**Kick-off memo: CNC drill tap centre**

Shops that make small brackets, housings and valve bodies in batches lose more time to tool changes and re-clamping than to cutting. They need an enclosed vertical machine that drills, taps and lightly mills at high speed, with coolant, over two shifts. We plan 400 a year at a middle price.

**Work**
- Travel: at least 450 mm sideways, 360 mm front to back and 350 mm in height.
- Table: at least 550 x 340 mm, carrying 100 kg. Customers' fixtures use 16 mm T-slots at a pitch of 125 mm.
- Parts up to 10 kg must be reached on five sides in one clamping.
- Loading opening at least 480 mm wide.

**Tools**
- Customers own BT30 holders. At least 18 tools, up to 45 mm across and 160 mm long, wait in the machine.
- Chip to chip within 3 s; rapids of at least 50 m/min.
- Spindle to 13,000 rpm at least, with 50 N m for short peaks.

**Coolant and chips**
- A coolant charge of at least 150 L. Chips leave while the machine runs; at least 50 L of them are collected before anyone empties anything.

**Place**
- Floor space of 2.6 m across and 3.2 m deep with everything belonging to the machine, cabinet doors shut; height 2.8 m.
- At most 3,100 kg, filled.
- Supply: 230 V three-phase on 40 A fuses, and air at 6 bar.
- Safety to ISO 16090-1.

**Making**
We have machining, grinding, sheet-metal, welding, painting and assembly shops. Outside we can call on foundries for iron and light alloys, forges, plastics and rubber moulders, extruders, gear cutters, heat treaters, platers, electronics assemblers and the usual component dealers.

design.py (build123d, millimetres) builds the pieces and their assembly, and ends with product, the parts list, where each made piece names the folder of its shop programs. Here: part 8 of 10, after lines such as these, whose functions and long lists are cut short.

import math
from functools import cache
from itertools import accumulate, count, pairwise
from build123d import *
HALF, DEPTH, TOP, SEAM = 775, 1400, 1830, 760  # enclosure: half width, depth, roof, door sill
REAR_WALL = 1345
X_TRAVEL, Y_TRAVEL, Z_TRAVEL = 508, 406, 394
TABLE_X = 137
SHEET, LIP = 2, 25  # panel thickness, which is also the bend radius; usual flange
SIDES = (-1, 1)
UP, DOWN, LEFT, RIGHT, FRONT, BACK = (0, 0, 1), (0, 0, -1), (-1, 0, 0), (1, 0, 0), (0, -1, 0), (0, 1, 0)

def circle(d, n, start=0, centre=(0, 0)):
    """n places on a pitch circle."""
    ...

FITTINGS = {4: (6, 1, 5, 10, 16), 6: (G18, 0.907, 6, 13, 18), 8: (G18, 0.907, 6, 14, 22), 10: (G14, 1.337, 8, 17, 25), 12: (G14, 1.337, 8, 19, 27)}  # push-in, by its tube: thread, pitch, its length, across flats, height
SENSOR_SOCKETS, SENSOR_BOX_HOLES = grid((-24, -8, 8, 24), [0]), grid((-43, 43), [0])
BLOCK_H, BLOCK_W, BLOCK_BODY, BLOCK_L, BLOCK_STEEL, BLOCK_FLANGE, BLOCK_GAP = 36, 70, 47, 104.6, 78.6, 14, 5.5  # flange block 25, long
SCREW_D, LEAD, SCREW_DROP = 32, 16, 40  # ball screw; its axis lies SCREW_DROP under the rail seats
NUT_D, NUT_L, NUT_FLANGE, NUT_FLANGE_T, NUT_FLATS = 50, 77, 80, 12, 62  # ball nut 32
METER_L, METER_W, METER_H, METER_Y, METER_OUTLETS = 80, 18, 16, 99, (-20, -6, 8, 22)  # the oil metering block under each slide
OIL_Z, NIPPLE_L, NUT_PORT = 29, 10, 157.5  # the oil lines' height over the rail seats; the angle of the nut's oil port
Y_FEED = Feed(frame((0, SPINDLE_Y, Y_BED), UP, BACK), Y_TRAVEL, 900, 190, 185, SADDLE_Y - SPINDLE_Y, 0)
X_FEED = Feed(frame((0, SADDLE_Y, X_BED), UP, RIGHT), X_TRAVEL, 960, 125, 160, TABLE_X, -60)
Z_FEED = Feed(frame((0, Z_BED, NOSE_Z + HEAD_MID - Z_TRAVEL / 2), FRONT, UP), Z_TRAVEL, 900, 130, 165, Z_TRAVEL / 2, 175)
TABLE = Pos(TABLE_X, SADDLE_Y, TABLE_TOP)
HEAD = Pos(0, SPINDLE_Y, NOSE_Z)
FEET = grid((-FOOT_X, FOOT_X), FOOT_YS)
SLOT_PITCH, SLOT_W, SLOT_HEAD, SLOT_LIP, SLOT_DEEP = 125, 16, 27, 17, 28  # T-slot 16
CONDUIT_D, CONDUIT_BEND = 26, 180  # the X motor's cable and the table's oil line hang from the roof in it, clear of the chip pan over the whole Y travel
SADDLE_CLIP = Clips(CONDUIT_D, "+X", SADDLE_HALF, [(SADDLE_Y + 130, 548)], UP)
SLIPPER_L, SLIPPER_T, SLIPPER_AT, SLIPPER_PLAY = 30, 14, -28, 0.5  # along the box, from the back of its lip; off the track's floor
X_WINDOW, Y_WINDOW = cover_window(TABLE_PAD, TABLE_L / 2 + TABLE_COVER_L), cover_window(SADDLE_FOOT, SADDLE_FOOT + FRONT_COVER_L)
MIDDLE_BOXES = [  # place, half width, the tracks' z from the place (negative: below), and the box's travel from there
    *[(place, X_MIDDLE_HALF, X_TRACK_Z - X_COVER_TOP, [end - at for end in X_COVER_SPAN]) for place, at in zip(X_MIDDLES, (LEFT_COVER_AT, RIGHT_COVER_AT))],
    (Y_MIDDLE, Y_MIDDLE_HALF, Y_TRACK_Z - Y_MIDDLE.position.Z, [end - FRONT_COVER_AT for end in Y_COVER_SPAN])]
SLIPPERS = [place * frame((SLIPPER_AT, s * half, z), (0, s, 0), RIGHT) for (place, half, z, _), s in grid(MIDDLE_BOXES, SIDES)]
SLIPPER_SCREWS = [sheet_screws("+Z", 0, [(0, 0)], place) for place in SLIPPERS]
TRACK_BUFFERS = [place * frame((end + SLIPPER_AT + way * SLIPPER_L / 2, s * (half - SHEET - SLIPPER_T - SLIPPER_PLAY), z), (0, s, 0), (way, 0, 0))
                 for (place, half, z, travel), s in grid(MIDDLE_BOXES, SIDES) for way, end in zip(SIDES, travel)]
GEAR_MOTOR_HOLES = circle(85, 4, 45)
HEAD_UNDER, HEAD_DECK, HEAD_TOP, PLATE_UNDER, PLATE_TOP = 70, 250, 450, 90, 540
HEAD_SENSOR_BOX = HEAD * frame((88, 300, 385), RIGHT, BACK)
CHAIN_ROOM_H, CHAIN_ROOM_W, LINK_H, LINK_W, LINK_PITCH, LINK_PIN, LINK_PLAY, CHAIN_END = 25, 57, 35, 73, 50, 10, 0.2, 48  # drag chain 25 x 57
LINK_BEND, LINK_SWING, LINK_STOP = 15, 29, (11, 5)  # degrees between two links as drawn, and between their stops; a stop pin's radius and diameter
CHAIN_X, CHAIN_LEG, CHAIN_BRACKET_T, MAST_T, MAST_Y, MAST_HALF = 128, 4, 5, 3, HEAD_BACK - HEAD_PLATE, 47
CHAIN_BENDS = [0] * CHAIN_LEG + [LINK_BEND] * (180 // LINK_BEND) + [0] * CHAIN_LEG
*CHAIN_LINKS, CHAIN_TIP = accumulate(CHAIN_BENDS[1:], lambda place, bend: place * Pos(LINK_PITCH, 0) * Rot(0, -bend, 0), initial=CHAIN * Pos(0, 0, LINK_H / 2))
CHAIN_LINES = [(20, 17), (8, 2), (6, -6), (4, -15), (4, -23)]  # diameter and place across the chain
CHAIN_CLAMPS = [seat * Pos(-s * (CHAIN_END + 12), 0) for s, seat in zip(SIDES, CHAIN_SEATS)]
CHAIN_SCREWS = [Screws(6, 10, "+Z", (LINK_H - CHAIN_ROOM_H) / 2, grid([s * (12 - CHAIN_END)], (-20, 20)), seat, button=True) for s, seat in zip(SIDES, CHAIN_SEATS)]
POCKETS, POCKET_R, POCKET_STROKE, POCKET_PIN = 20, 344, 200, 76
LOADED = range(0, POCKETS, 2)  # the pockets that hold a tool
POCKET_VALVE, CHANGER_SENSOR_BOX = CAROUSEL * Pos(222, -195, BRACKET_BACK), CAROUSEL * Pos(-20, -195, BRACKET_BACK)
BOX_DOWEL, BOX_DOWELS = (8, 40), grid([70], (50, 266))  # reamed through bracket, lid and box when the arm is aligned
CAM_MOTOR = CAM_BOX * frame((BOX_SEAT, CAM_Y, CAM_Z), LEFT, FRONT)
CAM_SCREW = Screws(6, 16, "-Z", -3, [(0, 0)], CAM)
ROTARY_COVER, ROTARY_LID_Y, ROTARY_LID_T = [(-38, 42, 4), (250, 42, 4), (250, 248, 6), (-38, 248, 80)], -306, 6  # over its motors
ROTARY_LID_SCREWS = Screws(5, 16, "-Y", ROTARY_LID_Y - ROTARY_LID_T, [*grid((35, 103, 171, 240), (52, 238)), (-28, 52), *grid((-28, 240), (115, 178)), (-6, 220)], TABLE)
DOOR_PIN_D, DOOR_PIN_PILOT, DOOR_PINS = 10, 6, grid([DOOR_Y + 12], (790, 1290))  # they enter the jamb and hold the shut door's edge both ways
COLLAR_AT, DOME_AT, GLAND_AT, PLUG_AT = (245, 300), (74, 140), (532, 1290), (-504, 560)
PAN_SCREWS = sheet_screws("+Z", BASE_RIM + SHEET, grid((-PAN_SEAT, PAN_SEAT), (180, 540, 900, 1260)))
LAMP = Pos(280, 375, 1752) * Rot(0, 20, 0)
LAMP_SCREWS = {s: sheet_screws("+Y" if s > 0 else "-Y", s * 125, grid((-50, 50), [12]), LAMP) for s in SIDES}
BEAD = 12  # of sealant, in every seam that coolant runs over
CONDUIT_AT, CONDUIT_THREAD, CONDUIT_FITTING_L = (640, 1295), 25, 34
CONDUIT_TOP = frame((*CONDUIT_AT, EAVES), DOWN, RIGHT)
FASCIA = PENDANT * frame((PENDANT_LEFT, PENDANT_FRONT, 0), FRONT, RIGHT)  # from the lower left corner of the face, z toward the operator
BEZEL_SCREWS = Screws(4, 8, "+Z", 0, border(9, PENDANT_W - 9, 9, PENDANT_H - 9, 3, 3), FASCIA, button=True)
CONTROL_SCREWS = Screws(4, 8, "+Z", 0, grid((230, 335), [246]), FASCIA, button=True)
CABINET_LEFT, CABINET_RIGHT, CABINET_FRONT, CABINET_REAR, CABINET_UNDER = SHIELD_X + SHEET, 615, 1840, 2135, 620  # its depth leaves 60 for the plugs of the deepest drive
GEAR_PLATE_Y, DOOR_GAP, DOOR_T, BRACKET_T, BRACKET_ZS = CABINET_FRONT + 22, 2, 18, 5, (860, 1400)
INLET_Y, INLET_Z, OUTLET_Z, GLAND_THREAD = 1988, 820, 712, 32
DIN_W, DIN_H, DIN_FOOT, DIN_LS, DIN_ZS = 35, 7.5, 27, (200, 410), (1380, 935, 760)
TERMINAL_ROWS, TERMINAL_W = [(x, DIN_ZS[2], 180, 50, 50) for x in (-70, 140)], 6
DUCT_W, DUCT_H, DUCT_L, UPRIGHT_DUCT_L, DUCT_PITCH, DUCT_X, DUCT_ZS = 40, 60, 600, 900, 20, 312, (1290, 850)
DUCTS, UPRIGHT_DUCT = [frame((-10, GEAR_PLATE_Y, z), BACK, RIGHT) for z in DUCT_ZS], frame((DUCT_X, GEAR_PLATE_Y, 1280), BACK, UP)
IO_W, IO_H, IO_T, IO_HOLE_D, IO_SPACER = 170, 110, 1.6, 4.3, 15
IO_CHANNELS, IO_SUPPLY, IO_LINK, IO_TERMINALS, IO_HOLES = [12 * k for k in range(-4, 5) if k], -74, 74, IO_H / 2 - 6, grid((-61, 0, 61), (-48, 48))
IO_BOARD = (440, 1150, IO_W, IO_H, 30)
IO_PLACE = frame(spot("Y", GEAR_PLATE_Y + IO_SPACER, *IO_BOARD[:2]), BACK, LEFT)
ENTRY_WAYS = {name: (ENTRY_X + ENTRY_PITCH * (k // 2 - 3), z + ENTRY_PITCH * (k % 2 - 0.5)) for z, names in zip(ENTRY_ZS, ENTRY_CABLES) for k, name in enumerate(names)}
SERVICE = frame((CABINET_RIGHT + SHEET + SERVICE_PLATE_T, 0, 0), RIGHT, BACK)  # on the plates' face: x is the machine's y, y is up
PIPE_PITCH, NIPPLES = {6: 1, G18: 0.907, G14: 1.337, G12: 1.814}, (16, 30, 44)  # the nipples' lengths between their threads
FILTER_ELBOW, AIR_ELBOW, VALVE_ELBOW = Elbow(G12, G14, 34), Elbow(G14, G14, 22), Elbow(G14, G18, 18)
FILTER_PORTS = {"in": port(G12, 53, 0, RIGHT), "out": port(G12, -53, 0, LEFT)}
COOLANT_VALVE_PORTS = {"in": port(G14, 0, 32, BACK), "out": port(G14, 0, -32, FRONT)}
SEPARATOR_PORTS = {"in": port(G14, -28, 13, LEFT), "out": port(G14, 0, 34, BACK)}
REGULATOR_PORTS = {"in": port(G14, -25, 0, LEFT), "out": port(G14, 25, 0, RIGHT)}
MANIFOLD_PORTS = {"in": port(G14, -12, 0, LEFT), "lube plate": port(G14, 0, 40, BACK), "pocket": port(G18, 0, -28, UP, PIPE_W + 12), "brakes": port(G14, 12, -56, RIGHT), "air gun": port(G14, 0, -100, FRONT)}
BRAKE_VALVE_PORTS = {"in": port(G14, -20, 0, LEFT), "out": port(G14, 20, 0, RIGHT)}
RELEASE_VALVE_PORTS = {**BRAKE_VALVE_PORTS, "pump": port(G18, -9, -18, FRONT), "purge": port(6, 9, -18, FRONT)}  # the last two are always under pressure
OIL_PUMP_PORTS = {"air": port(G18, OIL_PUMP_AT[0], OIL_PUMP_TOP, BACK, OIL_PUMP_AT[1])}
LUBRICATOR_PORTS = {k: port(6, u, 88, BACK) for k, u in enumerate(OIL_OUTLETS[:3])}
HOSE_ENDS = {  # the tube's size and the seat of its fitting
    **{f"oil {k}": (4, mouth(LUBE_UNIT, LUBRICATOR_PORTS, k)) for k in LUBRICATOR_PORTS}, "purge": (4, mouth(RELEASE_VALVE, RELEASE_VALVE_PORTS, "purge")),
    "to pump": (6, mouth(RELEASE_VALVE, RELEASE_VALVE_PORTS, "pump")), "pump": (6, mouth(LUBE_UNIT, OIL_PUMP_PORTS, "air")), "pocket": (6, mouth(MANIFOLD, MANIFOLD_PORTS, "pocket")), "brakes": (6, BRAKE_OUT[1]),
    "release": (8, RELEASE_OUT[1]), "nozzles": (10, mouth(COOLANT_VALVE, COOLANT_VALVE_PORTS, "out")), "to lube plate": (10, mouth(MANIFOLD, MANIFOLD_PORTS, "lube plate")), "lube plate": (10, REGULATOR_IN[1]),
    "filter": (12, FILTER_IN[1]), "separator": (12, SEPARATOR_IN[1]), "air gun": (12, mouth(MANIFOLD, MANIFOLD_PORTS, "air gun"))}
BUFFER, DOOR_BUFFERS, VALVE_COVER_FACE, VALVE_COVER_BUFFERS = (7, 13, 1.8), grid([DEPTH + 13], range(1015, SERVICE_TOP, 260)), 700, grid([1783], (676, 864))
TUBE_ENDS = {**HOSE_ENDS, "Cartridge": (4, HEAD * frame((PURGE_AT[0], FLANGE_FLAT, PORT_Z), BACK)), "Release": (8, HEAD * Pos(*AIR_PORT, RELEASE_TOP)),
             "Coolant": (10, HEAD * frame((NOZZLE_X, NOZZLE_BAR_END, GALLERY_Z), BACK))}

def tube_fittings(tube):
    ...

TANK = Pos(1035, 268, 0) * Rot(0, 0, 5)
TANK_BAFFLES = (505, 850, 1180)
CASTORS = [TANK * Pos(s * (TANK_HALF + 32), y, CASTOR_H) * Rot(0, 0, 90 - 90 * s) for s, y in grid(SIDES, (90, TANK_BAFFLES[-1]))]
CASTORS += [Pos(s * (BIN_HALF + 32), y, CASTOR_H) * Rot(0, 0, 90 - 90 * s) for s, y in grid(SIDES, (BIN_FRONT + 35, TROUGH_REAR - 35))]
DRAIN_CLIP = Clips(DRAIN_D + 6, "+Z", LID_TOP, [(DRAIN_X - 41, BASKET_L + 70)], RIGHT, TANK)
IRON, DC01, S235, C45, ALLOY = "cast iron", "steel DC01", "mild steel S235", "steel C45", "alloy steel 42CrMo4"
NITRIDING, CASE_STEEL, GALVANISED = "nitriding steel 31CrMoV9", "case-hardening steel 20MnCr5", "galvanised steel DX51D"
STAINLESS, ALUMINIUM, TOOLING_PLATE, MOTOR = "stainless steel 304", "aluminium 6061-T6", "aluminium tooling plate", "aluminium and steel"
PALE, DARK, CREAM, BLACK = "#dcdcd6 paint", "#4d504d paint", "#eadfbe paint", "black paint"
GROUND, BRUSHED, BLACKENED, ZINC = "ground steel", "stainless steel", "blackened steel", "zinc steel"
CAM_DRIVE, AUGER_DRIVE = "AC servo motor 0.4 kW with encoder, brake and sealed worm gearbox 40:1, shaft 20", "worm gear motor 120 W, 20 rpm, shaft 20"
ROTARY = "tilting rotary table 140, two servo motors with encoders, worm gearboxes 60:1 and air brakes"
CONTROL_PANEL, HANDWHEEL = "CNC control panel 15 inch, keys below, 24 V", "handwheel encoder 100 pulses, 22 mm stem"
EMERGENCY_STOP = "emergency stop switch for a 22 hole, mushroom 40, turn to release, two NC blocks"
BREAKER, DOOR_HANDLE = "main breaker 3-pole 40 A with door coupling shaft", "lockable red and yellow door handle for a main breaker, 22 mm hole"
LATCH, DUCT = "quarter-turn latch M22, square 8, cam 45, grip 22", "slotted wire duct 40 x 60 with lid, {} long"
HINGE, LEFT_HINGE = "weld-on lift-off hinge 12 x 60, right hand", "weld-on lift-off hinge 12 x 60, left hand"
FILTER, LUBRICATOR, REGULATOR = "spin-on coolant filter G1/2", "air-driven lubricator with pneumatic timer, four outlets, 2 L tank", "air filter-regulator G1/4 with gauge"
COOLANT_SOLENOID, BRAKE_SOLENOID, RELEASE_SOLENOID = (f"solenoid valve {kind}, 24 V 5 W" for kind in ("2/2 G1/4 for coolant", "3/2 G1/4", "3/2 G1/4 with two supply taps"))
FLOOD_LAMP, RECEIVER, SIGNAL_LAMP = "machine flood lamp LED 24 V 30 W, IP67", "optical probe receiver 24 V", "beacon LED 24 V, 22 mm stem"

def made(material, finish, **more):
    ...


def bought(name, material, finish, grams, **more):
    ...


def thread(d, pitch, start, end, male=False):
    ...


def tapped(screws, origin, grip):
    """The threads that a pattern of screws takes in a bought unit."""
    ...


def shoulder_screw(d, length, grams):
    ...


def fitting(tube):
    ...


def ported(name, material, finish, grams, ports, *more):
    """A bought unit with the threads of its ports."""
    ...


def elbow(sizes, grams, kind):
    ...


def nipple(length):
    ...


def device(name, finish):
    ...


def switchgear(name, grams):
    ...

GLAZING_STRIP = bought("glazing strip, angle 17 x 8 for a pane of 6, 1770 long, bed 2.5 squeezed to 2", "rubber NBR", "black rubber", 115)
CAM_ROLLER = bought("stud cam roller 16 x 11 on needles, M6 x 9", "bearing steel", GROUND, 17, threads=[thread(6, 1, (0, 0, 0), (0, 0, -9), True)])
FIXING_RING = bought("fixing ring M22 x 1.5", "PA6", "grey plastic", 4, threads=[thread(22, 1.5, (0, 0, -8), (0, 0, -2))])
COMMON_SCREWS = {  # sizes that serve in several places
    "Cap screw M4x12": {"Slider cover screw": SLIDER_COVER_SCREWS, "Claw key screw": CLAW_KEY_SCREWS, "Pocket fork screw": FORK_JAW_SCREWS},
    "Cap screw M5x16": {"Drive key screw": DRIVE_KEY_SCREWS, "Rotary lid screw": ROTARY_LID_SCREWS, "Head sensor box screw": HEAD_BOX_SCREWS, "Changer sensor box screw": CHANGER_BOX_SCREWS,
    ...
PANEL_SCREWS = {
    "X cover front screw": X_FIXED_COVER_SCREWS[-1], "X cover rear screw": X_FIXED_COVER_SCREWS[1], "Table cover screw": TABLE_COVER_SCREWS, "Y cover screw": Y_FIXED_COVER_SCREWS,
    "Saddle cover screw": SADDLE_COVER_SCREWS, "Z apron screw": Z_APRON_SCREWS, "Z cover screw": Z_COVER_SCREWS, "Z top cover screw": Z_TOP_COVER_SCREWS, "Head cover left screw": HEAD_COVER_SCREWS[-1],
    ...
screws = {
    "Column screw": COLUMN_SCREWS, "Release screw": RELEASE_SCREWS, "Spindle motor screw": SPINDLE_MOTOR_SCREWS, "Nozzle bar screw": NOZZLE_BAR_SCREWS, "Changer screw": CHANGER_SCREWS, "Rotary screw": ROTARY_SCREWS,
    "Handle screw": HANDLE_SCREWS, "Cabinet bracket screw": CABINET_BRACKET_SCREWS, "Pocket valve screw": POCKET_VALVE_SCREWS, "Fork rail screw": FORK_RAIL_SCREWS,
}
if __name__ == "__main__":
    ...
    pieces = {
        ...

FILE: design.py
        "Cam box gasket": made("card", "#6f7a5a plastic"),
        "Cam box dowel": {"bought": "ISO2338 8x40"},
        "Cam box lid": made(ALUMINIUM, "aluminium"),
        "Cam motor case": bought(CAM_DRIVE, MOTOR, BLACK, 3600),
        "Cam motor shaft": bought(CAM_DRIVE, C45, "steel", 330, threads=tapped(CAM_SCREW, CAM_MOTOR, 4)),
        "Changer cam": made(NITRIDING, GROUND),
        "Lift cam": made(NITRIDING, GROUND),
        "Swing cam": made(NITRIDING, GROUND),
        "Cam washer": made(C45, BLACKENED),
        "Lever post": made(NITRIDING, GROUND),
        "Lever bush": bought("bronze bush 12 x 16 x 10", "bronze CuSn12", "bronze", 8),
        "Lift lever": made(C45, BLACKENED),
        "Lever stud": made(C45, BLACKENED),
        "Cam roller": CAM_ROLLER,
        "Rack roller": bought("stud cam roller 30 x 14, full complement, 13 kN, M12 x 1.5 x 12 with thread lock patch", "bearing steel", GROUND, 85, threads=[thread(12, 1.5, (0, 0, 0), (0, 0, -12), True)]),
        "Rack rod": bought("hardened and ground shaft 12 h6 x 150", "bearing steel", GROUND, 133),
        "Rack bush": bought("wrapped composite bush 12 x 14 x 15", "mild steel strip with sintered bronze and PTFE lining", "tin-plated steel", 4.6),
        "Arm rack": made(NITRIDING, GROUND),
        "Arm top bush": bought("bronze bush 20 x 26 x 30", "bronze CuSn12", "bronze", 57),
        "Lift collar": made(NITRIDING, GROUND),
        "Lift collar pin": bought("coiled spring pin 5 x 45, ISO 8750", "spring steel", BLACKENED, 4),
        "Arm shaft": made(NITRIDING, GROUND),
        "Index plate": made(ALLOY, "steel"),
        "Arm gate": made(ALLOY, "steel"),
        "Changer arm": made(ALLOY, BLACKENED),
        "Claw key": made(ALLOY, BLACKENED),
        "Claw slider": made(ALLOY, "steel"),
        "Slider spring": bought("compression spring 5 x 0.7, free length 32, 1.7 N/mm", "spring steel", "steel", 0.8),
        "Lock plunger": made(ALLOY, "steel"),
        "Lock spring": bought("compression spring 6 x 0.6, free length 17, 1.2 N/mm", "spring steel", "steel", 0.4),
        "Slider cover": made(C45, BLACKENED),
        "Rotary body": bought(ROTARY, "cast iron", CREAM, 67000, threads=tapped(ROTARY_LID_SCREWS, TABLE, ROTARY_LID_T)),
        "Rotary lid": bought(ROTARY, "aluminium", CREAM, 930),
        "Rotary cradle": bought(ROTARY, "cast iron", CREAM, 22000),
        "Rotary platter": bought(ROTARY, C45, GROUND, 4500),
        "T-nut": bought("T-nut DIN 508, slot 16, M14", C45, BLACKENED, 50, threads=[thread(14, 2, (0, 0, 9 - SLOT_LIP), (0, 0, -9 - SLOT_LIP))]),
        "Chip trough": made(DC01, DARK),
        "Trough end": made(DC01, DARK),
        "Trough gasket": made("rubber NBR", "black rubber"),
        "Auger guard": made(DC01, DARK),
        "Drain spigot": made(S235, DARK),
        "Trough drain end": made(DC01, DARK),
        "Auger screen": made(DC01, DARK),
        "Screen ramp": made(DC01, DARK),
        "Chip spout": made(S235, DARK),
        "Chip bin": made(DC01, DARK),
        "Bin end": made(DC01, DARK),
        "Bin switch": bought("inductive safety switch 40 x 40 on a mounting plate, 24 V, two channels, IP67", "PA6-GF30", "yellow plastic", 190),
        "Auger": made(S235, ZINC),
        "Auger hub": made(S235, ZINC),
        "Auger motor case": bought(AUGER_DRIVE, MOTOR, "light grey paint", 4500, threads=[thread(6, 1, (x, y, 0), (x, y, -16)) for x, y in GEAR_MOTOR_HOLES]),
        "Auger motor shaft": bought(AUGER_DRIVE, C45, "steel", 240),
        "Left chip pan": made(DC01, PALE),
        "Right chip pan": made(DC01, PALE),
        "Left rear wall": made(DC01, PALE),
        "Right rear wall": made(DC01, PALE),
        "Left side panel": made(DC01, PALE),
        "Right side panel": made(DC01, PALE),
        "Corner strip": made(DC01, PALE),
        "Access panel": made(DC01, PALE),
        "Access gasket": made("rubber NBR", "black rubber"),
        "Grommet": bought("rubber grommet 40 x 32", "rubber NBR", "black rubber", 9),
        "Apron": made(DC01, PALE),
        "Apron plug": bought("snap-in hole plug 28", "PA6", "#a39c8c plastic", 5),
        "Front box": made(DC01, PALE),
        "Seam seal": bought(f"polyurethane seam sealant, bead {BEAD}, run of 7.4 m", "rubber PU", "grey rubber", 730),
        "Left front panel": made(DC01, PALE),
        "Right front panel": made(DC01, PALE),
        "Window seat": made(S235, PALE),
        "Window pane": made("PC", "clear"),
        "Window seal": GLAZING_STRIP,
        "Window frame": made(DC01, DARK),
        "Sill": made(STAINLESS, BRUSHED),
        "Header": made(DC01, PALE),
        "Door": made(DC01, DARK),
        "Door window seat": made(S235, DARK, folder="window_seat"),
        "Door handle": made("aluminium 6061-T4", "chrome"),
        "Door hanger": made(DC01, DARK),
        "Door roller": bought("stud track roller 40, M10", "bearing steel", "steel", 140, threads=[thread(10, 1, (0, 63, 0), (0, 71, 0), True)]),
        "Door striker": made(S235, DARK),
        "Door pin": bought("weld-on locating pin 10 x 16, tapered, pilot 6", S235, DARK, 8),
        "Door guide": made(DC01, PALE),
        "Door stop": bought("self-adhesive rubber buffer 26 x 20 x 40", "rubber", "black rubber", 18),
        "Roof": made(DC01, PALE),
        "Roof beam": made(S235, PALE),
        "Roof rib": made(S235, PALE),
        "Mist collar": bought("flanged duct collar 150", "steel DC01", BLACK, 1100),
        "Roof plug": bought("domed snap-in hole plug 60", "PA6", "white plastic", 30),
        "Roof grommet": bought("rubber grommet 60 x 48", "rubber", "black rubber", 20),
        "Conduit fitting": bought("straight fitting M25 x 1.5 for liquid-tight conduit 26, IP67", "brass", "nickel", 90, threads=[thread(CONDUIT_THREAD, 1.5, (0, 0, 0), (0, 0, -10), True)]),
        "Conduit nut": bought("lock nut M25 x 1.5", "brass", "nickel", 9, threads=[thread(CONDUIT_THREAD, 1.5, (0, 0, 0), (0, 0, 4))]),
        "Door interlock": bought("door interlock switch with locking solenoid, 24 V, 2 NC", "PA6-GF30", "#e0201c plastic", 600),
        "Lamp bracket": made(DC01, BLACK),
        "Work lamp": bought(FLOOD_LAMP, "aluminium", "aluminium", 1200, threads=[t for s in SIDES for t in tapped(LAMP_SCREWS[s], LAMP, SHEET)]),
        "Probe receiver": bought(RECEIVER, "aluminium", "#4a474b paint", 320, threads=[thread(5, 0.8, (x, y, 0), (x, y, 11)) for x, y in circle(40, 2)]),
        "Receiver window": bought(RECEIVER, "PC", "#a8201a plastic", 30),
        "Lamp glass": bought(FLOOD_LAMP, "glass", "#fff3cf plastic", 320),
        "Lamp switch": bought(FLOOD_LAMP, "PA6", "red plastic", 2),
        "Cable plate": made(STAINLESS, BRUSHED),
        "Holster plate": made(DC01, DARK),
        "Holster tube": made(S235, DARK),
        "Shelf": made(STAINLESS, BRUSHED),
        "Tool vise": made(ALUMINIUM, BLACK),
        "Shelf backing": made(S235, PALE),
        "Gun hook": made("brass C360", "brass"),
        "Key hook": made("brass C360", "chrome"),
        "Air gun": bought("air blow gun G1/4 with long nozzle", "aluminium", "dark grey paint", 180),
        "Column cover": made(DC01, DARK),
        "Changer shield": made(DC01, DARK),
        "Carousel tray": made(DC01, DARK),
        "Changer hood": made(DC01, DARK),
        "Changer cheek": made(DC01, DARK),
        "Changer wing": made(DC01, DARK),
        "Lower pendant arm": made(ALUMINIUM, PALE),

        "Upper pendant arm": made(ALUMINIUM, PALE),
        "Friction washer": made("acetal (POM)", "black plastic"),
        "Pendant case": made(DC01, PALE),
        "Pendant rim": made(DC01, PALE),
        "Pendant post": made(S235, PALE),
        "Lower pivot screw": shoulder_screw(12, 30, 49.1),
        "Upper pivot screw": shoulder_screw(12, 20, 40),
        "Pendant bezel": made(STAINLESS, BRUSHED),
        "Keypad": bought(CONTROL_PANEL, "PC-ABS", "#77766a plastic", 3000, threads=tapped(CONTROL_SCREWS, FASCIA, SHEET)),
        "Screen": bought(CONTROL_PANEL, "glass", "#e4f3fb plastic", 170),
        "Screen seal": bought("self-adhesive seal for a 15 inch screen", "rubber EPDM", "black rubber", 6),
        "Green button": device("push button 22 mm, green, 1 NO", "#1f7a4d plastic"),
        "Red button": device("push button 22 mm, red, 1 NC", "red plastic"),
        "Emergency stop label": bought("yellow backing disc 60 for a stop button", "PVC", "yellow plastic", 4),
        "Emergency stop body": bought(EMERGENCY_STOP, "PA6", "black plastic", 14, threads=[thread(22, 1.5, (0, 0, -13), (0, 0, -0.5), True)]),
        "Emergency stop nut": bought(EMERGENCY_STOP, "PA6", "grey plastic", 4, threads=[thread(22, 1.5, (0, 0, -8), (0, 0, -2))]),
        "Emergency stop contacts": bought(EMERGENCY_STOP, "PA6", "grey plastic", 28),
        "Emergency stop head": bought(EMERGENCY_STOP, "PA6", "red plastic", 14),
        "Jog encoder": device(HANDWHEEL, "grey plastic"),
        "Jog dial": bought(HANDWHEEL, "aluminium", "aluminium", 140),
        "Beacon": device(SIGNAL_LAMP, "light grey plastic"),
        "Beacon lens": bought(SIGNAL_LAMP, "PC", "white plastic", 25),
        "Pendant gland": bought("cable gland M22 x 1.5 for cable 10 to 14, IP68", "PA6", "grey plastic", 12, threads=[thread(22, 1.5, (0, 0, -9), (0, 0, 0), True)]),
        "Fixing ring": FIXING_RING,
        "Cabinet bracket": made(S235, DARK),
        "Cabinet": made(DC01, PALE),
        "Cabinet rim": made(DC01, PALE),
        "Upper cable entry": bought("snap-in cable entry gland plate, cut-out 176 x 52, membranes for 14 cables, IP65", "TPE", "grey rubber", 110),
        "Lower cable entry": bought("snap-in cable entry gland plate, cut-out 176 x 52, membranes for 10 cables, IP65", "TPE", "grey rubber", 120),
        "Earth stud": bought("earthing weld stud M6 x 10, collar 20", S235, "copper", 4, threads=[thread(6, 1, (0, 0, 2), (0, 0, 12), True)]),
        "Earth nut": {"bought": "ISO4032 M6"},
        "Cabinet hinge pin": bought(HINGE, S235, PALE, 40),
        "Cabinet hinge socket": bought(HINGE, S235, PALE, 30),
        "Cabinet door": made(DC01, PALE),
        "Cabinet door seal": bought("self-adhesive EPDM foam seal 12 x 24, 4400 long, squeezed to 18", "foam", "black rubber", 160),
        "Latch housing": bought(LATCH, "zinc", "black plastic", 35, threads=[thread(22, 1.5, (0, 0, -18), (0, 0, 0), True)]),
        "Latch cam": bought(LATCH, "zinc and steel", ZINC, 55),
        "Breaker handle base": device(DOOR_HANDLE, "yellow plastic"),
        "Breaker handle": bought(DOOR_HANDLE, "PA6", "red plastic", 35),
        "Filter fan": bought("screw-on filter fan, cut-out 177, 105 m3/h, 230 V 19 W", "ABS V0", "light grey plastic", 1300),
        "Outlet filter": bought("screw-on outlet filter, cut-out 177", "ABS V0", "light grey plastic", 300),
        "Gear plate": made(GALVANISED, ZINC),
        "Spindle drive": switchgear("spindle vector drive 11 kW, 230 V", 7000),
        "Axis drive": switchgear("servo drive 4 kW, 230 V", 3500),
        "Small servo drive": switchgear("servo drive 0.75 kW, 230 V, 5.5 A", 1500),
        "Main breaker": switchgear(BREAKER, 900),
        "Breaker shaft": bought(BREAKER, S235, ZINC, 60),
        "Top-hat rail": bought("top-hat rail 35 x 7.5, EN 60715, 200 long", GALVANISED, ZINC, 70),
        "Long top-hat rail": bought("top-hat rail 35 x 7.5, EN 60715, 410 long", GALVANISED, ZINC, 145),
        "Wire duct": bought(DUCT.format(DUCT_L), "PVC", "grey plastic", 140),
        "Upright duct": bought(DUCT.format(UPRIGHT_DUCT_L), "PVC", "grey plastic", 210),
        "Duct lid": bought(DUCT.format(DUCT_L), "PVC", "grey plastic", 70),
        "Upright duct lid": bought(DUCT.format(UPRIGHT_DUCT_L), "PVC", "grey plastic", 105),
        "Circuit protector": switchgear("motor protection breaker 3-pole, adjustable 0.6 to 2.5 A, for top-hat rail", 270),
        "Fuse row": switchgear("row of 7 fuse holders 10 x 38 for top-hat rail, gR fuses 500 V DC, 3 of 25 A and 4 of 10 A", 420),
        "Contactor": switchgear("contactor 3-pole 40 A, coil 24 V DC", 500),
        "Power supply": switchgear("power supply 24 V 10 A", 1000),
        "Safety relay": switchgear("safety relay 24 V, two channels", 300),
        "Controller": switchgear("CNC controller with field bus, probe input and SPI port, 24 V", 2200),
        "Terminal row": switchgear("row of 30 terminals 6 wide with earth, for top-hat rail", 300),
        "Board spacer": bought("brass board spacer M4 x 15, stud 6, 7 across flats", "brass", "brass", 5, threads=[thread(4, 0.7, (0, 0, -IO_SPACER), (0, 0, -IO_SPACER - 6), True), thread(4, 0.7, (0, 0, 0), (0, 0, -8))]),
        "IO board": made("FR4", "green plastic"),
        "Braking resistor": bought("braking resistor 8 ohm 2 kW in a vented case", "galvanised steel", "white paint", 5500),
        "Mains inlet": bought("mains inlet plate 80 x 264 with an M32 entry", "PA6 V0", "white plastic", 70, threads=[thread(GLAND_THREAD, 1.5, *[(CABINET_RIGHT + x, INLET_Y, INLET_Z) for x in (3, 0)])]),
        "Mains gland": bought("cable gland M32 x 1.5 for 18 to 25", "PA6 V0", "black plastic", 30, threads=[thread(GLAND_THREAD, 1.5, (0, 0, 0), (0, 0, -10), True)]),
        "Mains outlet": bought("twin service outlet 230 V 3 A, fused", "PA6 V0", "black plastic", 40),
        "Service cabinet": made(DC01, PALE),
        "Latch keeper": made(DC01, PALE),
        "Service hinge pin": bought(LEFT_HINGE, S235, PALE, 40),
        "Service hinge socket": bought(LEFT_HINGE, S235, PALE, 30),
        "Service door": made(DC01, PALE),
        "Filter plate": made(DC01, PALE),
        "Lube plate": made(DC01, PALE),
        "Air plate": made(DC01, PALE),
        "Coolant filter head": ported(FILTER, "aluminium", "aluminium", 600, FILTER_PORTS),
        "Coolant filter can": bought(FILTER, "steel DC01", "white paint", 700),
        "Coolant valve": ported(COOLANT_SOLENOID, "brass", "brass", 300, COOLANT_VALVE_PORTS),
        "Coolant valve coil": bought(COOLANT_SOLENOID, "PA6 and copper", "#2b87b8 plastic", 110),
        "Lubricator": bought(LUBRICATOR, "aluminium", "#4a474b paint", 900),
        "Oil tank": bought(LUBRICATOR, "PC", "#231c26 plastic", 290),
        "Oil pump": ported(LUBRICATOR, "aluminium", "white paint", 240, OIL_PUMP_PORTS),
        "Metering bank": ported(LUBRICATOR, "aluminium", "aluminium", 650, LUBRICATOR_PORTS),
        "Filler cap": bought(LUBRICATOR, "brass", "brass", 120),
        "Water separator": ported("water separator with automatic drain G1/4", "aluminium", "aluminium", 420, SEPARATOR_PORTS),
        "Air regulator": ported(REGULATOR, "aluminium", BLACK, 450, REGULATOR_PORTS),
        "Air gauge": bought(REGULATOR, "steel", "white paint", 70),
        "Spindle air knob": bought(REGULATOR, "acetal (POM)", "#d9a514 plastic", 12),
        "Main air knob": bought(REGULATOR, "acetal (POM)", "black plastic", 30),
        "Air manifold": ported("air manifold G1/4, four outlets", "brass", "brass", 580, MANIFOLD_PORTS),
        "Release valve": ported(RELEASE_SOLENOID, "aluminium", "#2b87b8 paint", 230, RELEASE_VALVE_PORTS),
        "Release valve coil": bought(RELEASE_SOLENOID, "PA6 and copper", "black plastic", 110),
        "Brake valve": ported(BRAKE_SOLENOID, "aluminium", "#2b87b8 paint", 230, BRAKE_VALVE_PORTS),
        "Brake valve coil": bought(BRAKE_SOLENOID, "PA6 and copper", "black plastic", 110),
        "Filter elbow": elbow("G1/2 to G1/4", 330, FILTER_ELBOW),
        "Air elbow": elbow("G1/4", 95, AIR_ELBOW),
        "Valve elbow": elbow("G1/4 to G1/8", 55, VALVE_ELBOW),
        **{name: nipple(length) for name, length in zip(("Short nipple", "Nipple", "Long nipple"), NIPPLES)},
        **{f"Tube fitting {tube}": fitting(tube) for tube in FITTINGS},
        "Rubber buffer": bought("push-in rubber buffer for a 7 hole", "rubber NBR", "black rubber", 0.5),
        "Dump valve": bought("soft-start and dump valve 3/2 G3/8 with pressure switch, 24 V 3 W", "aluminium", "aluminium", 520),
        "Valve cover": made(DC01, PALE),
        "Tank": made(DC01, DARK),
        "Tank front": made(DC01, DARK),
        "Tank back": made(DC01, DARK),
        "Tank screen": made(DC01, DARK),
        "Tank baffle": made(DC01, DARK),
        "Drain hose clip": DRAIN_CLIP.bought,
        "Tank handle": made(DC01, DARK),
        "Castor bracket": made(S235, DARK),
        "Castor": bought("fixed castor 75, stem M10, 120 kg", "steel and PA6", "black plastic", 350, threads=[thread(10, 1.5, (0, 0, 0), (0, 0, 15), True)]),
        "Chip basket": made(STAINLESS, BRUSHED),
        "Tank lid": made(DC01, DARK),
        "Coolant pump": bought("multistage coolant immersion pump 40 L/min at 2.5 bar, 4.3 bar shut, 170 deep, 550 W, 230 V", "cast iron and aluminium", "grey paint", 11000),
        "Level switch": bought("float level switch with reed contact, 24 V, stem 150", "PP", "grey plastic", 70),
        "Chip chute": made(DC01, DARK),
        "Chute leg": made(DC01, DARK),
        "Line strainer": bought("coolant line strainer G3/4", "aluminium", "aluminium", 700),
        **{name: pattern.bought for name, pattern in screws.items()},
        **{name: pattern.bought for name, uses in COMMON_SCREWS.items() for pattern in uses.values()},
        "Chain screw": CHAIN_SCREWS[0].bought,
        "Panel screw": PAN_SCREWS.bought,
    }
    counts = {
        "Levelling pad": len(FEET), "Levelling screw": len(FEET), "Levelling nut": len(FEET), "X rail": 2, "X guide block": 4,
        "X fixed cover": 2, "X middle cover": 2, "Table cover": 2, "Lip cushion": len(MIDDLE_BOXES), "Cover slipper": len(SLIPPERS), "Track buffer": len(TRACK_BUFFERS),
        "Drive key": 2, "Front bearing outer ring": 2, "Front bearing inner ring": 2, "Rear bearing outer ring": 2,
        "Rear bearing inner ring": 2, "Gripper ball": 4, "Coolant nozzle": 2, "Pocket": POCKETS, "Pocket plunger": 2 * POCKETS, "Tool holder": 1 + len(LOADED),
        "Rack rod": 2, "Rack bush": 4, "Lift collar": 2, "Lift collar pin": 2, "T-nut": 4, "Auger": 2, "Auger hub": 2, "Auger motor case": 2, "Auger motor shaft": 2, "Access panel": 2, "Corner strip": 2, "Door hanger": 2,
        "Door roller": 2, "Green button": 2, "Red button": 2, "Cabinet bracket": 2, "Cabinet hinge pin": 2, "Cabinet hinge socket": 2, "Axis drive": 3, "Small servo drive": 4,
        "Contactor": 4, "Service hinge pin": 2, "Service hinge socket": 2, "Air regulator": 2, "Air gauge": 2, "Castor bracket": len(CASTORS), "Castor": len(CASTORS), "Column dowel": 2,
        "Roof rib": 2, "Filter elbow": 2, "Air elbow": 3, "Valve elbow": 2, "Nipple": 3, "Rubber buffer": 6, **{f"Tube fitting {tube}": len(tube_fittings(tube)) for tube in FITTINGS},
        "Block screw cap": 16, "Yoke screw cap": 4, "Cylinder fitting": 2, "Cylinder switch": 2, "Cam roller": 2, "Claw slider": 2, "Slider spring": 2, "Lock plunger": 2,
        "Lock spring": 2, "Slider cover": 2, "Table wiper": 2, "Access gasket": 2, "Earth stud": 2, "Earth nut": 2, "Latch housing": 3, "Latch cam": 3,
        "Top-hat rail": 2, "Long top-hat rail": 2, "Wire duct": len(DUCTS), "Duct lid": len(DUCTS), "Circuit protector": 4, "Terminal row": 2, "Board spacer": len(IO_HOLES),
        "Glide film": 2, "Glide shoe": 2, "Auger screen": 2, "Screen ramp": 2, "Chip spout": 2, "Bin end": 2, "Tank baffle": len(TANK_BAFFLES), "Door pin": len(DOOR_PINS), "Cam box dowel": len(BOX_DOWELS),
        "Claw key": 2, "Chain link": len(CHAIN_LINKS), "Chain clamp": 2, "Pendant cable clip": 3, "Interlock cable clip": 3, "Auger cable clip": 2, "Auger guard": 2,
        **{name: len(pattern.places) for name, pattern in screws.items()},
    }
    bodies = {
        "frame": ["Base"],
        "saddle": ["Saddle", "X rail", "X rail screw", "X motor mount", "X mount screw", "X thrust bearing outer ring", "X bearing cap", "X bearing cap screw", "X bumper", "X tail housing", "X tail screw",
            "X motor case", "X servo screw", "Y guide block", "Y block screw", "Y ball nut", "Y nut screw", "Y nut yoke", "Y yoke screw", "X fixed cover", "X cover front screw", "X cover rear screw", "X track buffer",
            "Saddle front cover", "Saddle wiper", "Saddle rear cover", "Saddle cover screw", "Y metering block", "Y metering screw", "Saddle cable clip", "Saddle clip screw"],
        "table": ["Table", "X guide block", "X block screw", "X ball nut", "X nut screw", "X nut yoke", "X yoke screw", "Table cover", "Table cover screw", "Rotary body", "Rotary lid", "Rotary lid screw", "T-nut", "Rotary screw",
            "Block screw cap", "Yoke screw cap", "Table wiper", "X metering block", "X metering screw"],
        "x screw": ["X ball screw", "X thrust bearing inner ring", "X bearing spacer", "X screw lock nut", "X tail bearing", "X screw hub", "X coupling spider", "X servo hub", "X motor shaft"],
        "y screw": ["Y ball screw", "Y thrust bearing inner ring", "Y bearing spacer", "Y screw lock nut", "Y tail bearing", "Y screw hub", "Y coupling spider", "Y servo hub", "Y motor shaft"],
        "head": ["Z guide block", "Z block screw", "Z ball nut", "Z nut screw", "Z nut yoke", "Z yoke screw", "Z cover", "Z top cover", "Z cover screw", "Z top cover screw", "Head", "Head cover", "Head cover left screw",
            "Head cover right screw", "Head lid", "Head lid screw", "Head side screw", "Spindle housing", "Cartridge screw", "Nose cap", "Nose cap screw", "Front bearing outer ring", "Outer spacer",
            "Rear bearing outer ring", "Release base", "Release spring", "Release cylinder", "Release screw", "Spindle motor case", "Spindle motor screw", "Nozzle bar", "Nozzle bar screw",
            "Coolant nozzle", "Coolant fitting", "Z metering block", "Z metering screw", "Cartridge fitting", "Purge seal", "Nose cap plug", "Piston guide pin", "Drawbar sensor", "Release fitting", "Piston sensor", "Piston sensor seal",
            "Head sensor box", "Head sensor box screw", "Head cover side", "Chain mast", "Chain mast screw", "Chain clamp-1", "Mast clamp screw", "Chain moving end", "Moving end screw"],
        "z screw": ["Z ball screw", "Z thrust bearing inner ring", "Z bearing spacer", "Z screw lock nut", "Z tail bearing", "Z screw hub", "Z coupling spider", "Z servo hub", "Z motor shaft"],
        "left cover": ["X middle cover-1", "Glide film-1"],
        "right cover": ["X middle cover-2", "Glide film-2"],
        "front cover": ["Y middle cover", "Glide shoe"],
        "spindle": ["Spindle shaft", "Drive key", "Drive key screw", "Front bearing inner ring", "Inner spacer", "Front lock nut", "Rear bearing inner ring", "Rear lock nut", "Disc spring stack",
            "Spindle hub", "Spindle hub screw", "Spindle coupling spider", "Spindle motor hub", "Spindle motor shaft"],
        "tool": ["Spindle tool"],
        "drawbar": ["Drawbar", "Gripper ball", "Drawbar nut", "Cross pin"],
        "release piston": ["Release piston", "Piston outer seal", "Piston inner seal"],
        "carousel": ["Carousel drive flange", "Carousel hub", "Carousel disc", "Disc screw"],
        "fork": ["Pocket fork", "Pocket fork jaw", "Pocket fork screw", "Fork guide block", "Fork block screw", "Rod joint", "Pocket cylinder rod"],
        "cam": ["Cam motor shaft", "Changer cam", "Lift cam", "Swing cam", "Cam plate screw", "Cam washer", "Cam screw"],
        "lever": ["Lift lever", "Lever bush", "Lever stud", "Cam roller"],
        "rack": ["Arm rack", "Rack roller", "Rack bush"],
        "arm": ["Lift collar", "Lift collar pin", "Arm shaft", "Index plate", "Changer arm", "Arm screw", "Slider spring", "Lock spring", "Slider cover", "Slider cover screw", "Claw key", "Claw key screw"],
        "cradle": ["Rotary cradle"],
        "platter": ["Rotary platter"],
        "door": ["Door", "Door window seat", "Door pane", "Door window seal", "Door window frame", "Door window screw", "Door handle", "Handle screw", "Door hanger", "Door roller", "Door striker", "Door pin"],
        "pendant": ["Pendant case", "Pendant post", "Lower pivot screw", "Upper pivot screw", "Pendant stop screw", "Pendant bezel", "Bezel screw", "Keypad", "Screen", "Screen seal", "Control panel screw", "Green button",
            "Red button", "Emergency stop label", "Emergency stop body", "Emergency stop nut", "Emergency stop contacts", "Jog encoder", "Button nut", "Beacon", "Beacon lens", "Beacon nut", "Pendant rim",
            "Pendant gland", "Gland nut"],
        "stop button": ["Emergency stop head"],
        "jog dial": ["Jog dial"],
        "chip bin": ["Chip bin", "Bin end", "Bin handle", "Bin castor bracket", "Bin castor"],
        "cabinet door": ["Cabinet hinge socket", "Cabinet door", "Filter fan", "Outlet filter", "Fan screw", "Cabinet door seal", "Latch housing-1", "Latch housing-2", "Cabinet latch nut",
            "Breaker handle base", "Handle nut", "Earth stud-2", "Earth nut-2"],
        "breaker handle": ["Breaker handle"],
        "service door": ["Service hinge socket", "Service door", "Latch housing-3", "Service latch nut"],
        **{f"latch {k}": [f"Latch cam-{k}"] for k in (1, 2, 3)},
    }

    copies = {name: [f"{name}-{k + 1}" for k in range(counts.get(name, 1))] for name in pieces}

    def share(piece, uses):
        """Deals the copies of one piece out to its uses: {name: how many}."""
        numbers = count(1)
        copies.update({name: [f"{piece}-{next(numbers)}" for _ in range(n)] for name, n in uses.items()})

    def share_screws(piece, patterns):
        screws.update(patterns)
        share(piece, {name: len(pattern.places) for name, pattern in patterns.items()})

    for name, uses in {**COMMON_SCREWS, "Panel screw": PANEL_SCREWS}.items():
        share_screws(name, uses)
    share_screws("Chain screw", dict(zip(("Moving end screw", "Fixed end screw"), CHAIN_SCREWS)))
    share("Fixing ring", {"Beacon nut": 1, "Gland nut": 1, "Handle nut": 1, "Cabinet latch nut": 2, "Service latch nut": 1, "Button nut": 5})
    share("Grommet", {"Arch grommet": 1, "Service grommet": 2, "Pendant grommet": 2})
    share("Rubber buffer", {"Keeper buffer": len(DOOR_BUFFERS), "Cover buffer": len(VALVE_COVER_BUFFERS)})
    share("Pocket plunger", {"Inner plunger": POCKETS, "Outer plunger": POCKETS})
    share("Air seal", {"Purge seal": 1, "Piston sensor seal": 1})
    share("Track buffer", {"X track buffer": 8, "Y track buffer": 4})
    share("Castor bracket", {"Tank castor bracket": 4, "Bin castor bracket": 4})
    share("Castor", {"Tank castor": 4, "Bin castor": 4})
    share("Y and Z rail", {"Y rail": 2, "Z rail": 2})
    share("Y and Z guide block", {"Y guide block": 4, "Z guide block": 4})
    share("X and Y motor case", {"X motor case": 1, "Y motor case": 1})
    share("X and Y motor shaft", {"X motor shaft": 1, "Y motor shaft": 1})
    share("Sensor box", {"Head sensor box": 1, "Changer sensor box": 1})
    share("Tool holder", {"Spindle tool": 1, "Stored tool": len(LOADED)})
    share("Tank handle", {"Tank handle": 1, "Bin handle": 1})
    for fixed, sliding in (("Window pane", "Door pane"), ("Window seal", "Door window seal"), ("Window frame", "Door window frame")):
        share(fixed, {fixed: 1, sliding: 1})
    for tube in FITTINGS:
        share(f"Tube fitting {tube}", {f"{name} fitting": 1 for name, (size, seat) in TUBE_ENDS.items() if size == tube})
    for name in ("Metering block", "Nut yoke", "Motor mount", "Bearing cap", "Bearing spacer", "Screw lock nut", "Tail housing", "Tail bearing", "Screw hub", "Coupling spider", "Servo hub"):
        share(name, {f"{a} {name.lower()}": 1 for a in "XYZ"})
    for name in ("Thrust bearing outer ring", "Thrust bearing inner ring", "Bumper"):
        share(name, {f"{a} {name.lower()}": 2 for a in "XYZ"})

    def one(name):
        use, number = name.rsplit("-", 1)
        return copies[use][int(number) - 1]

    def every(*names):
        """All copies of the pieces or uses named; a name with its number stands for that copy, one with @ for a group."""
        return [c for name in names for c in copies.get(name) or [name if name[0] == "@" else one(name)]]

    def put(way, travel, *names):
        return {"put": every(*names), "from": way, "travel": travel}

    def fasten(*names, travel=None):
        return [put(screws[name].way, travel or screws[name].length + 2, name) for name in names]

    def singly(step):
        return [{**step, "put": [copy]} for copy in step["put"]]

    def group(name, first, *steps):
        return {"group": name, "steps": [{"put": every(*first)}, *steps]}

    def joined(how, a, b):
        """Each copy of a to the same copy of b, or to its only one."""
        return [[x, y, how] for x, y in zip(every(a), every(b) * len(every(a)))]

    def slide(name, on, moves, at, axis, span, **more):
        return {"name": name, "type": "slide", "on": on, "moves": moves, "at": list(at), "axis": axis, "range": span, **more}

    def hinge(name, on, moves, at, axis, **more):
        return {"name": name, "type": "hinge", "on": on, "moves": moves, "at": list(at), "axis": list(axis), **more}

    def feed_steps(a, feed):
        """Rails and blocks go on the bed; the feed is built aside and lowered into its channel."""
        motor, tail, off = feed.to_motor, feed.to_tail, feed.off_bed
        return [
            put(off, 60, f"{a} rail"), *fasten(f"{a} rail screw"),
            put(motor, feed.rail, f"{a} guide block-1", f"{a} guide block-2"), put(motor, feed.rail, f"{a} guide block-3", f"{a} guide block-4"),
            group(f"{a} mount", [f"{a} motor mount"],
                  *[put(tail, 40, f"{a} thrust bearing outer ring-{k}", f"{a} thrust bearing inner ring-{k}") for k in (1, 2)],
                  put(tail, 20, f"{a} bearing cap"), *fasten(f"{a} bearing cap screw"), put(tail, 20, f"{a} bumper-1")),
            group(f"{a} motor", [f"{a} motor case", f"{a} motor shaft"], put(tail, 40, f"{a} servo hub")),
            group(f"{a} feed", [f"{a} ball screw", f"{a} ball nut"],
                  put(tail, feed.thread, f"{a} nut yoke"), *fasten(f"{a} nut screw"), put(tail, 70, f"{a} bumper-2"), put(tail, 40, f"{a} tail housing", f"{a} tail bearing"),
                  put(motor, 140, f"@{a} mount"), *[put(motor, 160, f"{a} {name}") for name in ("bearing spacer", "screw lock nut", "screw hub", "coupling spider")],
                  put(motor, 90, f"@{a} motor"), *fasten(f"{a} servo screw")),
            put(off, 200, f"@{a} feed"), *fasten(f"{a} mount screw", f"{a} tail screw"),
        ]

    def track_buffers(k):
        return [put(list(Plane(TRACK_BUFFERS[n]).z_dir), 20, f"Track buffer-{n + 1}") for n in range(4 * k, 4 * k + 4)]

    def slippers(k):
        """Each is laid into its track, pushed along behind the ear of the kth middle cover, and screwed to it."""
        along = list(Plane(MIDDLE_BOXES[k][0]).x_dir * -SLIPPER_L)
        return [step for n in (2 * k + 1, 2 * k + 2) for step in ({"put": [f"Cover slipper-{n}"], "path": [along, [20 * v for v in SLIPPER_SCREWS[n - 1].way]]}, *fasten(f"Slipper {n} screw"))]

    def thrust(torque):
        return round(torque * 2 * math.pi * 0.9 / LEAD * 1000)

    def unit_screws(*units):
        return [put(RIGHT, 12, f"Service unit screw-{2 * k + n}") for k in units for n in (1, 2)]

    def fittings(*names):
        return [put([round(v) for v in Plane(HOSE_ENDS[name][1]).z_dir], 10, f"{name} fitting") for name in names]

    def cable(d, finish, *through):
        """through: a point on the frame, (body, point) or (body, point, way); without a way, the cable passes along the line between the neighbours."""
        marks = [p if isinstance(p[0], str) else ("frame", p) for p in through]
        points = [Vector(mark[1]) for mark in marks]
        ways = [Vector(mark[2]) if mark[2:] else points[min(k + 1, len(points) - 1)] - points[max(k - 1, 0)] for k, mark in enumerate(marks)]
        return {"d": d, "finish": finish, "through": [[mark[0], list(p), list(way.normalized())] for mark, p, way in zip(marks, points, ways)]}

    def laid(*corners, body="frame", bend=60):
        """Straight runs with a bend at each corner."""
        marks = []
        for k, (a, b) in enumerate(zip(map(Vector, corners), map(Vector, corners[1:]))):
            ease = (b - a).normalized() * min(bend, 0.48 * (b - a).length)
            marks += [(body, a + ease if k else a, b - a), (body, b - ease if k < len(corners) - 2 else b, b - a)]
        return marks

    def over(unit, way):
        """Through the cabinet's upper entry and down to a unit's terminals."""
        (x, z), y = ENTRY_WAYS[way], GEAR_PLATE_Y + max(unit[4] - 40, 20)
        drop = [(unit[0], y, z), (unit[0], y, unit[1] + unit[3] / 2)] if unit[1] > DUCT_ZS[0] else [(DUCT_X, y, z), *from_duct(unit, y)]
        return [(x, CABINET_FRONT - 110, z), (x, y, z), *drop]

    def from_duct(unit, y):
        """Out of the upright duct and down to a unit's terminals."""
        level = DUCT_ZS[0] - 2 * DUCT_PITCH * (unit[0] > DUCT_X)
        return [(DUCT_X, y, level), (unit[0], y, level), (unit[0], y, unit[1] + unit[3] / 2)]

    def terminal(x):
        return x, GEAR_PLATE_Y + 22, DIN_ZS[2] - TERMINAL_ROWS[0][3] / 2

    def under(at, way):
        """Through the lower entry and up to the terminal row."""
        (x, z), y = ENTRY_WAYS[way], terminal(at)[1]
        return [(x, CABINET_FRONT - 50, z), (x, y, z), (at, y, z), terminal(at)]

    def lead(unit, side):
        """From a unit's terminals, through the nearest slot, to the upright duct."""
        x, z, wide, high, deep = unit
        level = min(DUCT_ZS, key=lambda duct: abs(duct - z)) if x < DUCT_X else DUCT_ZS[0] + DUCT_PITCH * ((z - high / 2 - 30 - DUCT_ZS[0]) // DUCT_PITCH)
        slot = DUCT_PITCH * ((x + side * wide / 4) // DUCT_PITCH + 0.5) if wide else x
        return [(slot, z + math.copysign(high / 2, level - z)), (slot, level), (DUCT_X, level)]

    def io_port(x):
        """One terminal of the I/O board, as a unit without width."""
        return on(IO_PLACE, x, 0, 0)[0], IO_BOARD[1], 0, *IO_BOARD[3:]

    def wires(d, finish, height, source, *loads, end=()):
        """Through the ducts, so high above the plate."""
        runs = [(lead(source, 1), lead(load, -1)[::-1]) for load in loads]
        return [cable(d, finish, *laid(*[(x, GEAR_PLATE_Y + height, z) for x, z in dict.fromkeys(out[:2] + back[1:] if out[2] == back[0] else out + back)], *end, bend=12)) for out, back in runs]

    def looped(d, finish, height, *units):
        """From each unit on to the next."""
        return [wire for pair in pairwise(units) for wire in wires(d, finish, height, *pair)]

    def roof_run(across, back):
        """Up through the roof's grommet and over its rear edge."""
        x, y = GLAND_AT[0] + across, GLAND_AT[1] + back
        return [(x, y, TOP - 50), (x, y, TOP + 60), (x - 100, DEPTH + 150, TOP + 30)]

    def to_services(z, x=680):
        """Along the back of the rear wall and into the service cabinet."""
        y = REAR_WALL + 25 + 680 - x
        return [(580, y, z), (x, y, z), (x, DEPTH + 25, z)]

    def on(place, *point):
        return tuple((place * Pos(*point)).position)

    def claws(joint, to):
        return {f"{joint} {k}": to for k in (1, 2)}

    def with_covers(steps):
        """Each middle cover stays where it is until its slide pushes or drags it."""
        for name, axis, outward, drawn, window in (("left cover", "x axis", -1, 1, X_WINDOW), ("right cover", "x axis", 1, 0, X_WINDOW), ("front cover", "y axis", -1, 0, Y_WINDOW)):
            at = 0
            for move in [step["move"] for step in steps if axis in step["move"]]:
                pushed, dragged = (outward * move[axis] + end - window[drawn] for end in window)
                move[name] = at = min(max(at, pushed), dragged)
        return steps

    def within(place, *points):
        return [on(place, *point) for point in points]

    def oil_lines(feed, body):
        """From the metering block to the four guide blocks and the nut."""
        far, side, nut = feed.stance - BLOCK_L / 2 - NIPPLE_L, METER_Y - METER_W / 2 - NIPPLE_L, feed.nut * Rot(0, 0, NUT_PORT)
        runs = [[(s * (METER_L / 2 + NIPPLE_L), METER_Y), (s * 62, METER_Y), (s * (far - 12), feed.gauge), (s * far, feed.gauge)] for s in SIDES]
        runs += [[(x, side), (x, 57 + 3 * s), (52 + 8 * s, 57 + 3 * s), (52 + 8 * s, -feed.gauge), (s * far, -feed.gauge)] for s, x in zip(SIDES, METER_OUTLETS[1:])]
        lines = [within(feed.slide, *[(*p, OIL_Z) for p in run]) for run in runs]
        lines.append([*within(feed.slide, *[(METER_OUTLETS[3], y, z) for y, z in ((side, OIL_Z), (68, OIL_Z), (80, 0))]), *within(nut, *[(r, 0, NUT_FLANGE_T / 2) for r in (80, NUT_FLANGE / 2 + NIPPLE_L)])])
        return [cable(4, nylon, *laid(*line, body=body, bend=14)) for line in lines]

    def oil_inlet(feed, *onward):
        return within(feed.slide, (METER_OUTLETS[0], METER_Y - METER_W / 2 - NIPPLE_L, OIL_Z), (METER_OUTLETS[0], 64, OIL_Z), *onward)

    def hose_end(name, straight):
        """The last straight of a hose, into its fitting in the service cabinet."""
        tube, seat = HOSE_ENDS[name]
        return within(seat, (0, 0, FITTINGS[tube][4] + straight), (0, 0, FITTINGS[tube][4] - 2))

    def behind_filter(x, z, level, *onward):
        """In through the upper grommet, and along the plates behind the filter's can."""
        return [*to_services(z, x), *within(SERVICE, (1450, level, 6), (onward[0][1], level, 6)), *onward]

    def to_lubricator(k):
        """The kth oil line, to the lubricator's outlets."""
        (x, y, z), end = hose_end(f"oil {k}", 22)
        return behind_filter(680 + 10 * SIDES[k % 2], 1567 + 6 * (k // 2), 1565 - 5 * k, on(SERVICE, y, z, 6), (x, y, z), end)

    def coil_lead(k, *points):
        """From a valve's coil through the lower grommet to the terminal row."""
        return cable(4, rubber, *laid(*points, *to_services(1382, 675 + 5 * k)[::-1], (500, 1500, 1300), (500, 1780, 700), *under(-20 - 18 * k, f"coil {k}"), bend=25))

    def link(k):
        """The body of the chain's kth link. Those next to the head stay straight over the whole travel."""
        return f"link {k}" if k in rolling else "head" if k else "frame"

    def link_range(k):
        play = math.degrees(LINK_PLAY / 2 / LINK_STOP[0])
        return [-CHAIN_BENDS[k] - play, LINK_SWING - CHAIN_BENDS[k] + play]

    def chained(k, finish, on_head, on_frame):
        """The kth line of the Z chain, from the head through both clamps and down the column's back."""
        d, y = CHAIN_LINES[k]
        rise, fall = (within(clamp, (36, y, LINK_H / 2), (-45, y, LINK_H / 2)) for clamp in CHAIN_CLAMPS)
        loop = [(link(k), on(place, LINK_PITCH / 2, y, 0), -Plane(place).x_dir) for k, place in enumerate(CHAIN_LINKS, 1)][::-2]
        return cable(d, finish, *laid(*within(HEAD, *on_head), *rise, body="head", bend=max(25, 3 * d)), *loop, *laid(*fall, (CHAIN_X - y, 1680, 1850), *on_frame, bend=max(25, 3 * d)))

    def up_mast(k, x):
        """Out of the head cover's open back at x, and through the mast's window."""
        return [(x, MAST_Y - 50, PLATE_TOP + 50), (x, MAST_Y - 6, PLATE_TOP + 65), (CHAIN_X - CHAIN_LINES[k][1], MAST_Y + LINK_H / 2, PLATE_TOP + 115)]

    def in_conduit(aside, short):
        """Through the saddle's clip, round one bend and up, to so far under the roof."""
        eye = SADDLE_CLIP.eyes[0] + Vector(aside, 0, 0)
        return [*[("saddle", eye + Vector(0, y, 0), BACK) for y in (-15, 10)], ("saddle", eye + Vector(0, CONDUIT_BEND + 25, CONDUIT_BEND), (0, 1, 2.5)),
                *[("frame", on(CONDUIT_TOP, aside, 0, z), UP) for z in (2 * CONDUIT_FITTING_L, short)]]

    def clipped(eyes, start, end):
        """Along y through a row of clips."""
        return [(eyes[0].X, y, eyes[0].Z) for y in (start, end)]

    axes = [("X", X_FEED, "saddle", "table", 14.3), ("Y", Y_FEED, "frame", "saddle", 14.3), ("Z", Z_FEED, "frame", "head", 18)]
    lowered = every("Pocket-1", "Inner plunger-1", "Outer plunger-1", "Stored tool-1")
    bodies["pocket"] = lowered
    bodies["carousel"] += [c for c in every("Pocket", "Pocket plunger", "Stored tool") if c not in lowered]
    for k, name in enumerate(("left auger", "right auger"), 1):
        bodies[name] = [f"{piece}-{k}" for piece in ("Auger", "Auger hub", "Auger hub screw", "Auger motor shaft")]
    for k in (1, 2):
        bodies[f"slider {k}"], bodies[f"lock {k}"] = [f"Claw slider-{k}"], [f"Lock plunger-{k}"]
    rolling, crown = range(1, len(CHAIN_LINKS) - CHAIN_LEG + 1), 2 * CHAIN_LEG
    for k, copy in enumerate(every("Chain link"), 1):
        bodies.setdefault(link(k), []).append(copy)
    middle_covers = [("left cover", "saddle", "X middle cover-1"), ("right cover", "saddle", "X middle cover-2"), ("front cover", "frame", "Y middle cover-1")]
    for k, (name, bed, box) in enumerate(middle_covers, 1):
        bodies[name] += [f"Lip cushion-{k}", *[piece for n in (2 * k - 1, 2 * k) for piece in (f"Cover slipper-{n}", f"Slipper {n} screw")]]
    mid_travel = {"saddle": {"x axis": -TABLE_X}, "frame": {"y axis": Y_TRAVEL / 2}}
    rail_rows = {"Top-hat rail-1": ["Safety relay", "Power supply"], "Top-hat rail-2": ["Fuse row"], "Long top-hat rail-1": ["Contactor", "Circuit protector"], "Long top-hat rail-2": ["Terminal row"]}
    outward, inward = BEZEL_SCREWS.way, [-v for v in BEZEL_SCREWS.way]
    tank_right, tank_back = Plane(TANK).x_dir, Plane(TANK).y_dir
    rubber, red, yellow, nylon = "black rubber", "#c8322a plastic", "#d9b45a plastic", "#e8e2c8 plastic"
    blue, grey, green = "#24478f plastic", "grey plastic", "#7fae2e plastic"

    head_sockets, changer_sockets = ([within(box, (x, y, 38), (x, y, 22)) for x, y in SENSOR_SOCKETS] for box in (HEAD_SENSOR_BOX, CHANGER_SENSOR_BOX))

    product = {
        "name": "CNC drill tap centre",
        "yearly": 400,
        "pieces": {name: piece if "bought" in piece else {"folder": name.lower().replace(" ", "_"), **piece} for name, piece in pieces.items()},
        "bodies": {name: every(*members) for name, members in bodies.items()},
        "joins": [
            *[j for a in "XYZ" for j in (
                *joined("press", f"{a} thrust bearing inner ring", f"{a} ball screw"), *joined("press", f"{a} tail bearing", f"{a} ball screw"),
                *joined("press", f"{a} screw hub", f"{a} ball screw"), *joined("press", f"{a} servo hub", f"{a} motor shaft"),
                *joined("glue", f"{a} bumper-1", f"{a} bearing cap"), *joined("glue", f"{a} bumper-2", f"{a} tail housing"))],
            *joined("rests", "Levelling screw", "Levelling pad"), *[[f"Lip cushion-{k}", box, "glue"] for k, (*_, box) in enumerate(middle_covers, 1)],
            *joined("glue", "X track buffer", "Saddle"), *joined("glue", "Y track buffer", "Base"),
            *joined("press", "Front bearing inner ring", "Spindle shaft"), *joined("press", "Rear bearing inner ring", "Spindle shaft"),
            *joined("press", "Column dowel", "Base"), *joined("press", "Block screw cap", "Table"), *joined("press", "Yoke screw cap", "Table"),
            *joined("press", "Nose cap plug", "Nose cap"), *joined("press", "Piston guide pin", "Release base"), *joined("press", "Lever bush", "Lift lever"),
            *joined("press", "Lever stud", "Lift lever"), *joined("snap", "Cylinder switch", "Pocket cylinder"),
            *joined("clamp", "Spindle hub", "Spindle shaft"), *joined("press", "Spindle motor hub", "Spindle motor shaft"), *joined("press", "Cross pin", "Drawbar nut"),
            *[j for name in ("Arm bush", "Arm top bush", "Arm seal", "Arm wiper", "Lever post") for j in joined("press", name, "Cam box")],
            *joined("press", "Rack bush", "Arm rack"), *joined("glue", "Rack rod", "Cam box"), *joined("press", "Cam box dowel", "Changer bracket"),
            *joined("press", "Lift collar pin", "Arm shaft"), *joined("weld", "Auger", "Auger hub"),
            *joined("weld", "Window seat", "Left front panel"), *joined("weld", "Door window seat", "Door"), *joined("weld", "Door hanger", "Door"), *joined("weld", "Door striker", "Door"),
            *joined("glue", "Door stop", "Left side panel"), *joined("glue", "Screen", "Keypad"), *joined("glue", "Screen seal", "Keypad"),
            *joined("snap", "Apron plug", "Apron"), *joined("snap", "Roof plug", "Roof"), *joined("snap", "Roof grommet", "Roof"),
            *joined("weld", "Holster tube", "Holster plate"), *joined("linked", "Air gun", "Gun hook"),
            *joined("weld", "Changer hood", "Changer shield"), *joined("weld", "Changer cheek", "Changer hood"), *joined("weld", "Pendant post", "Pendant case"),
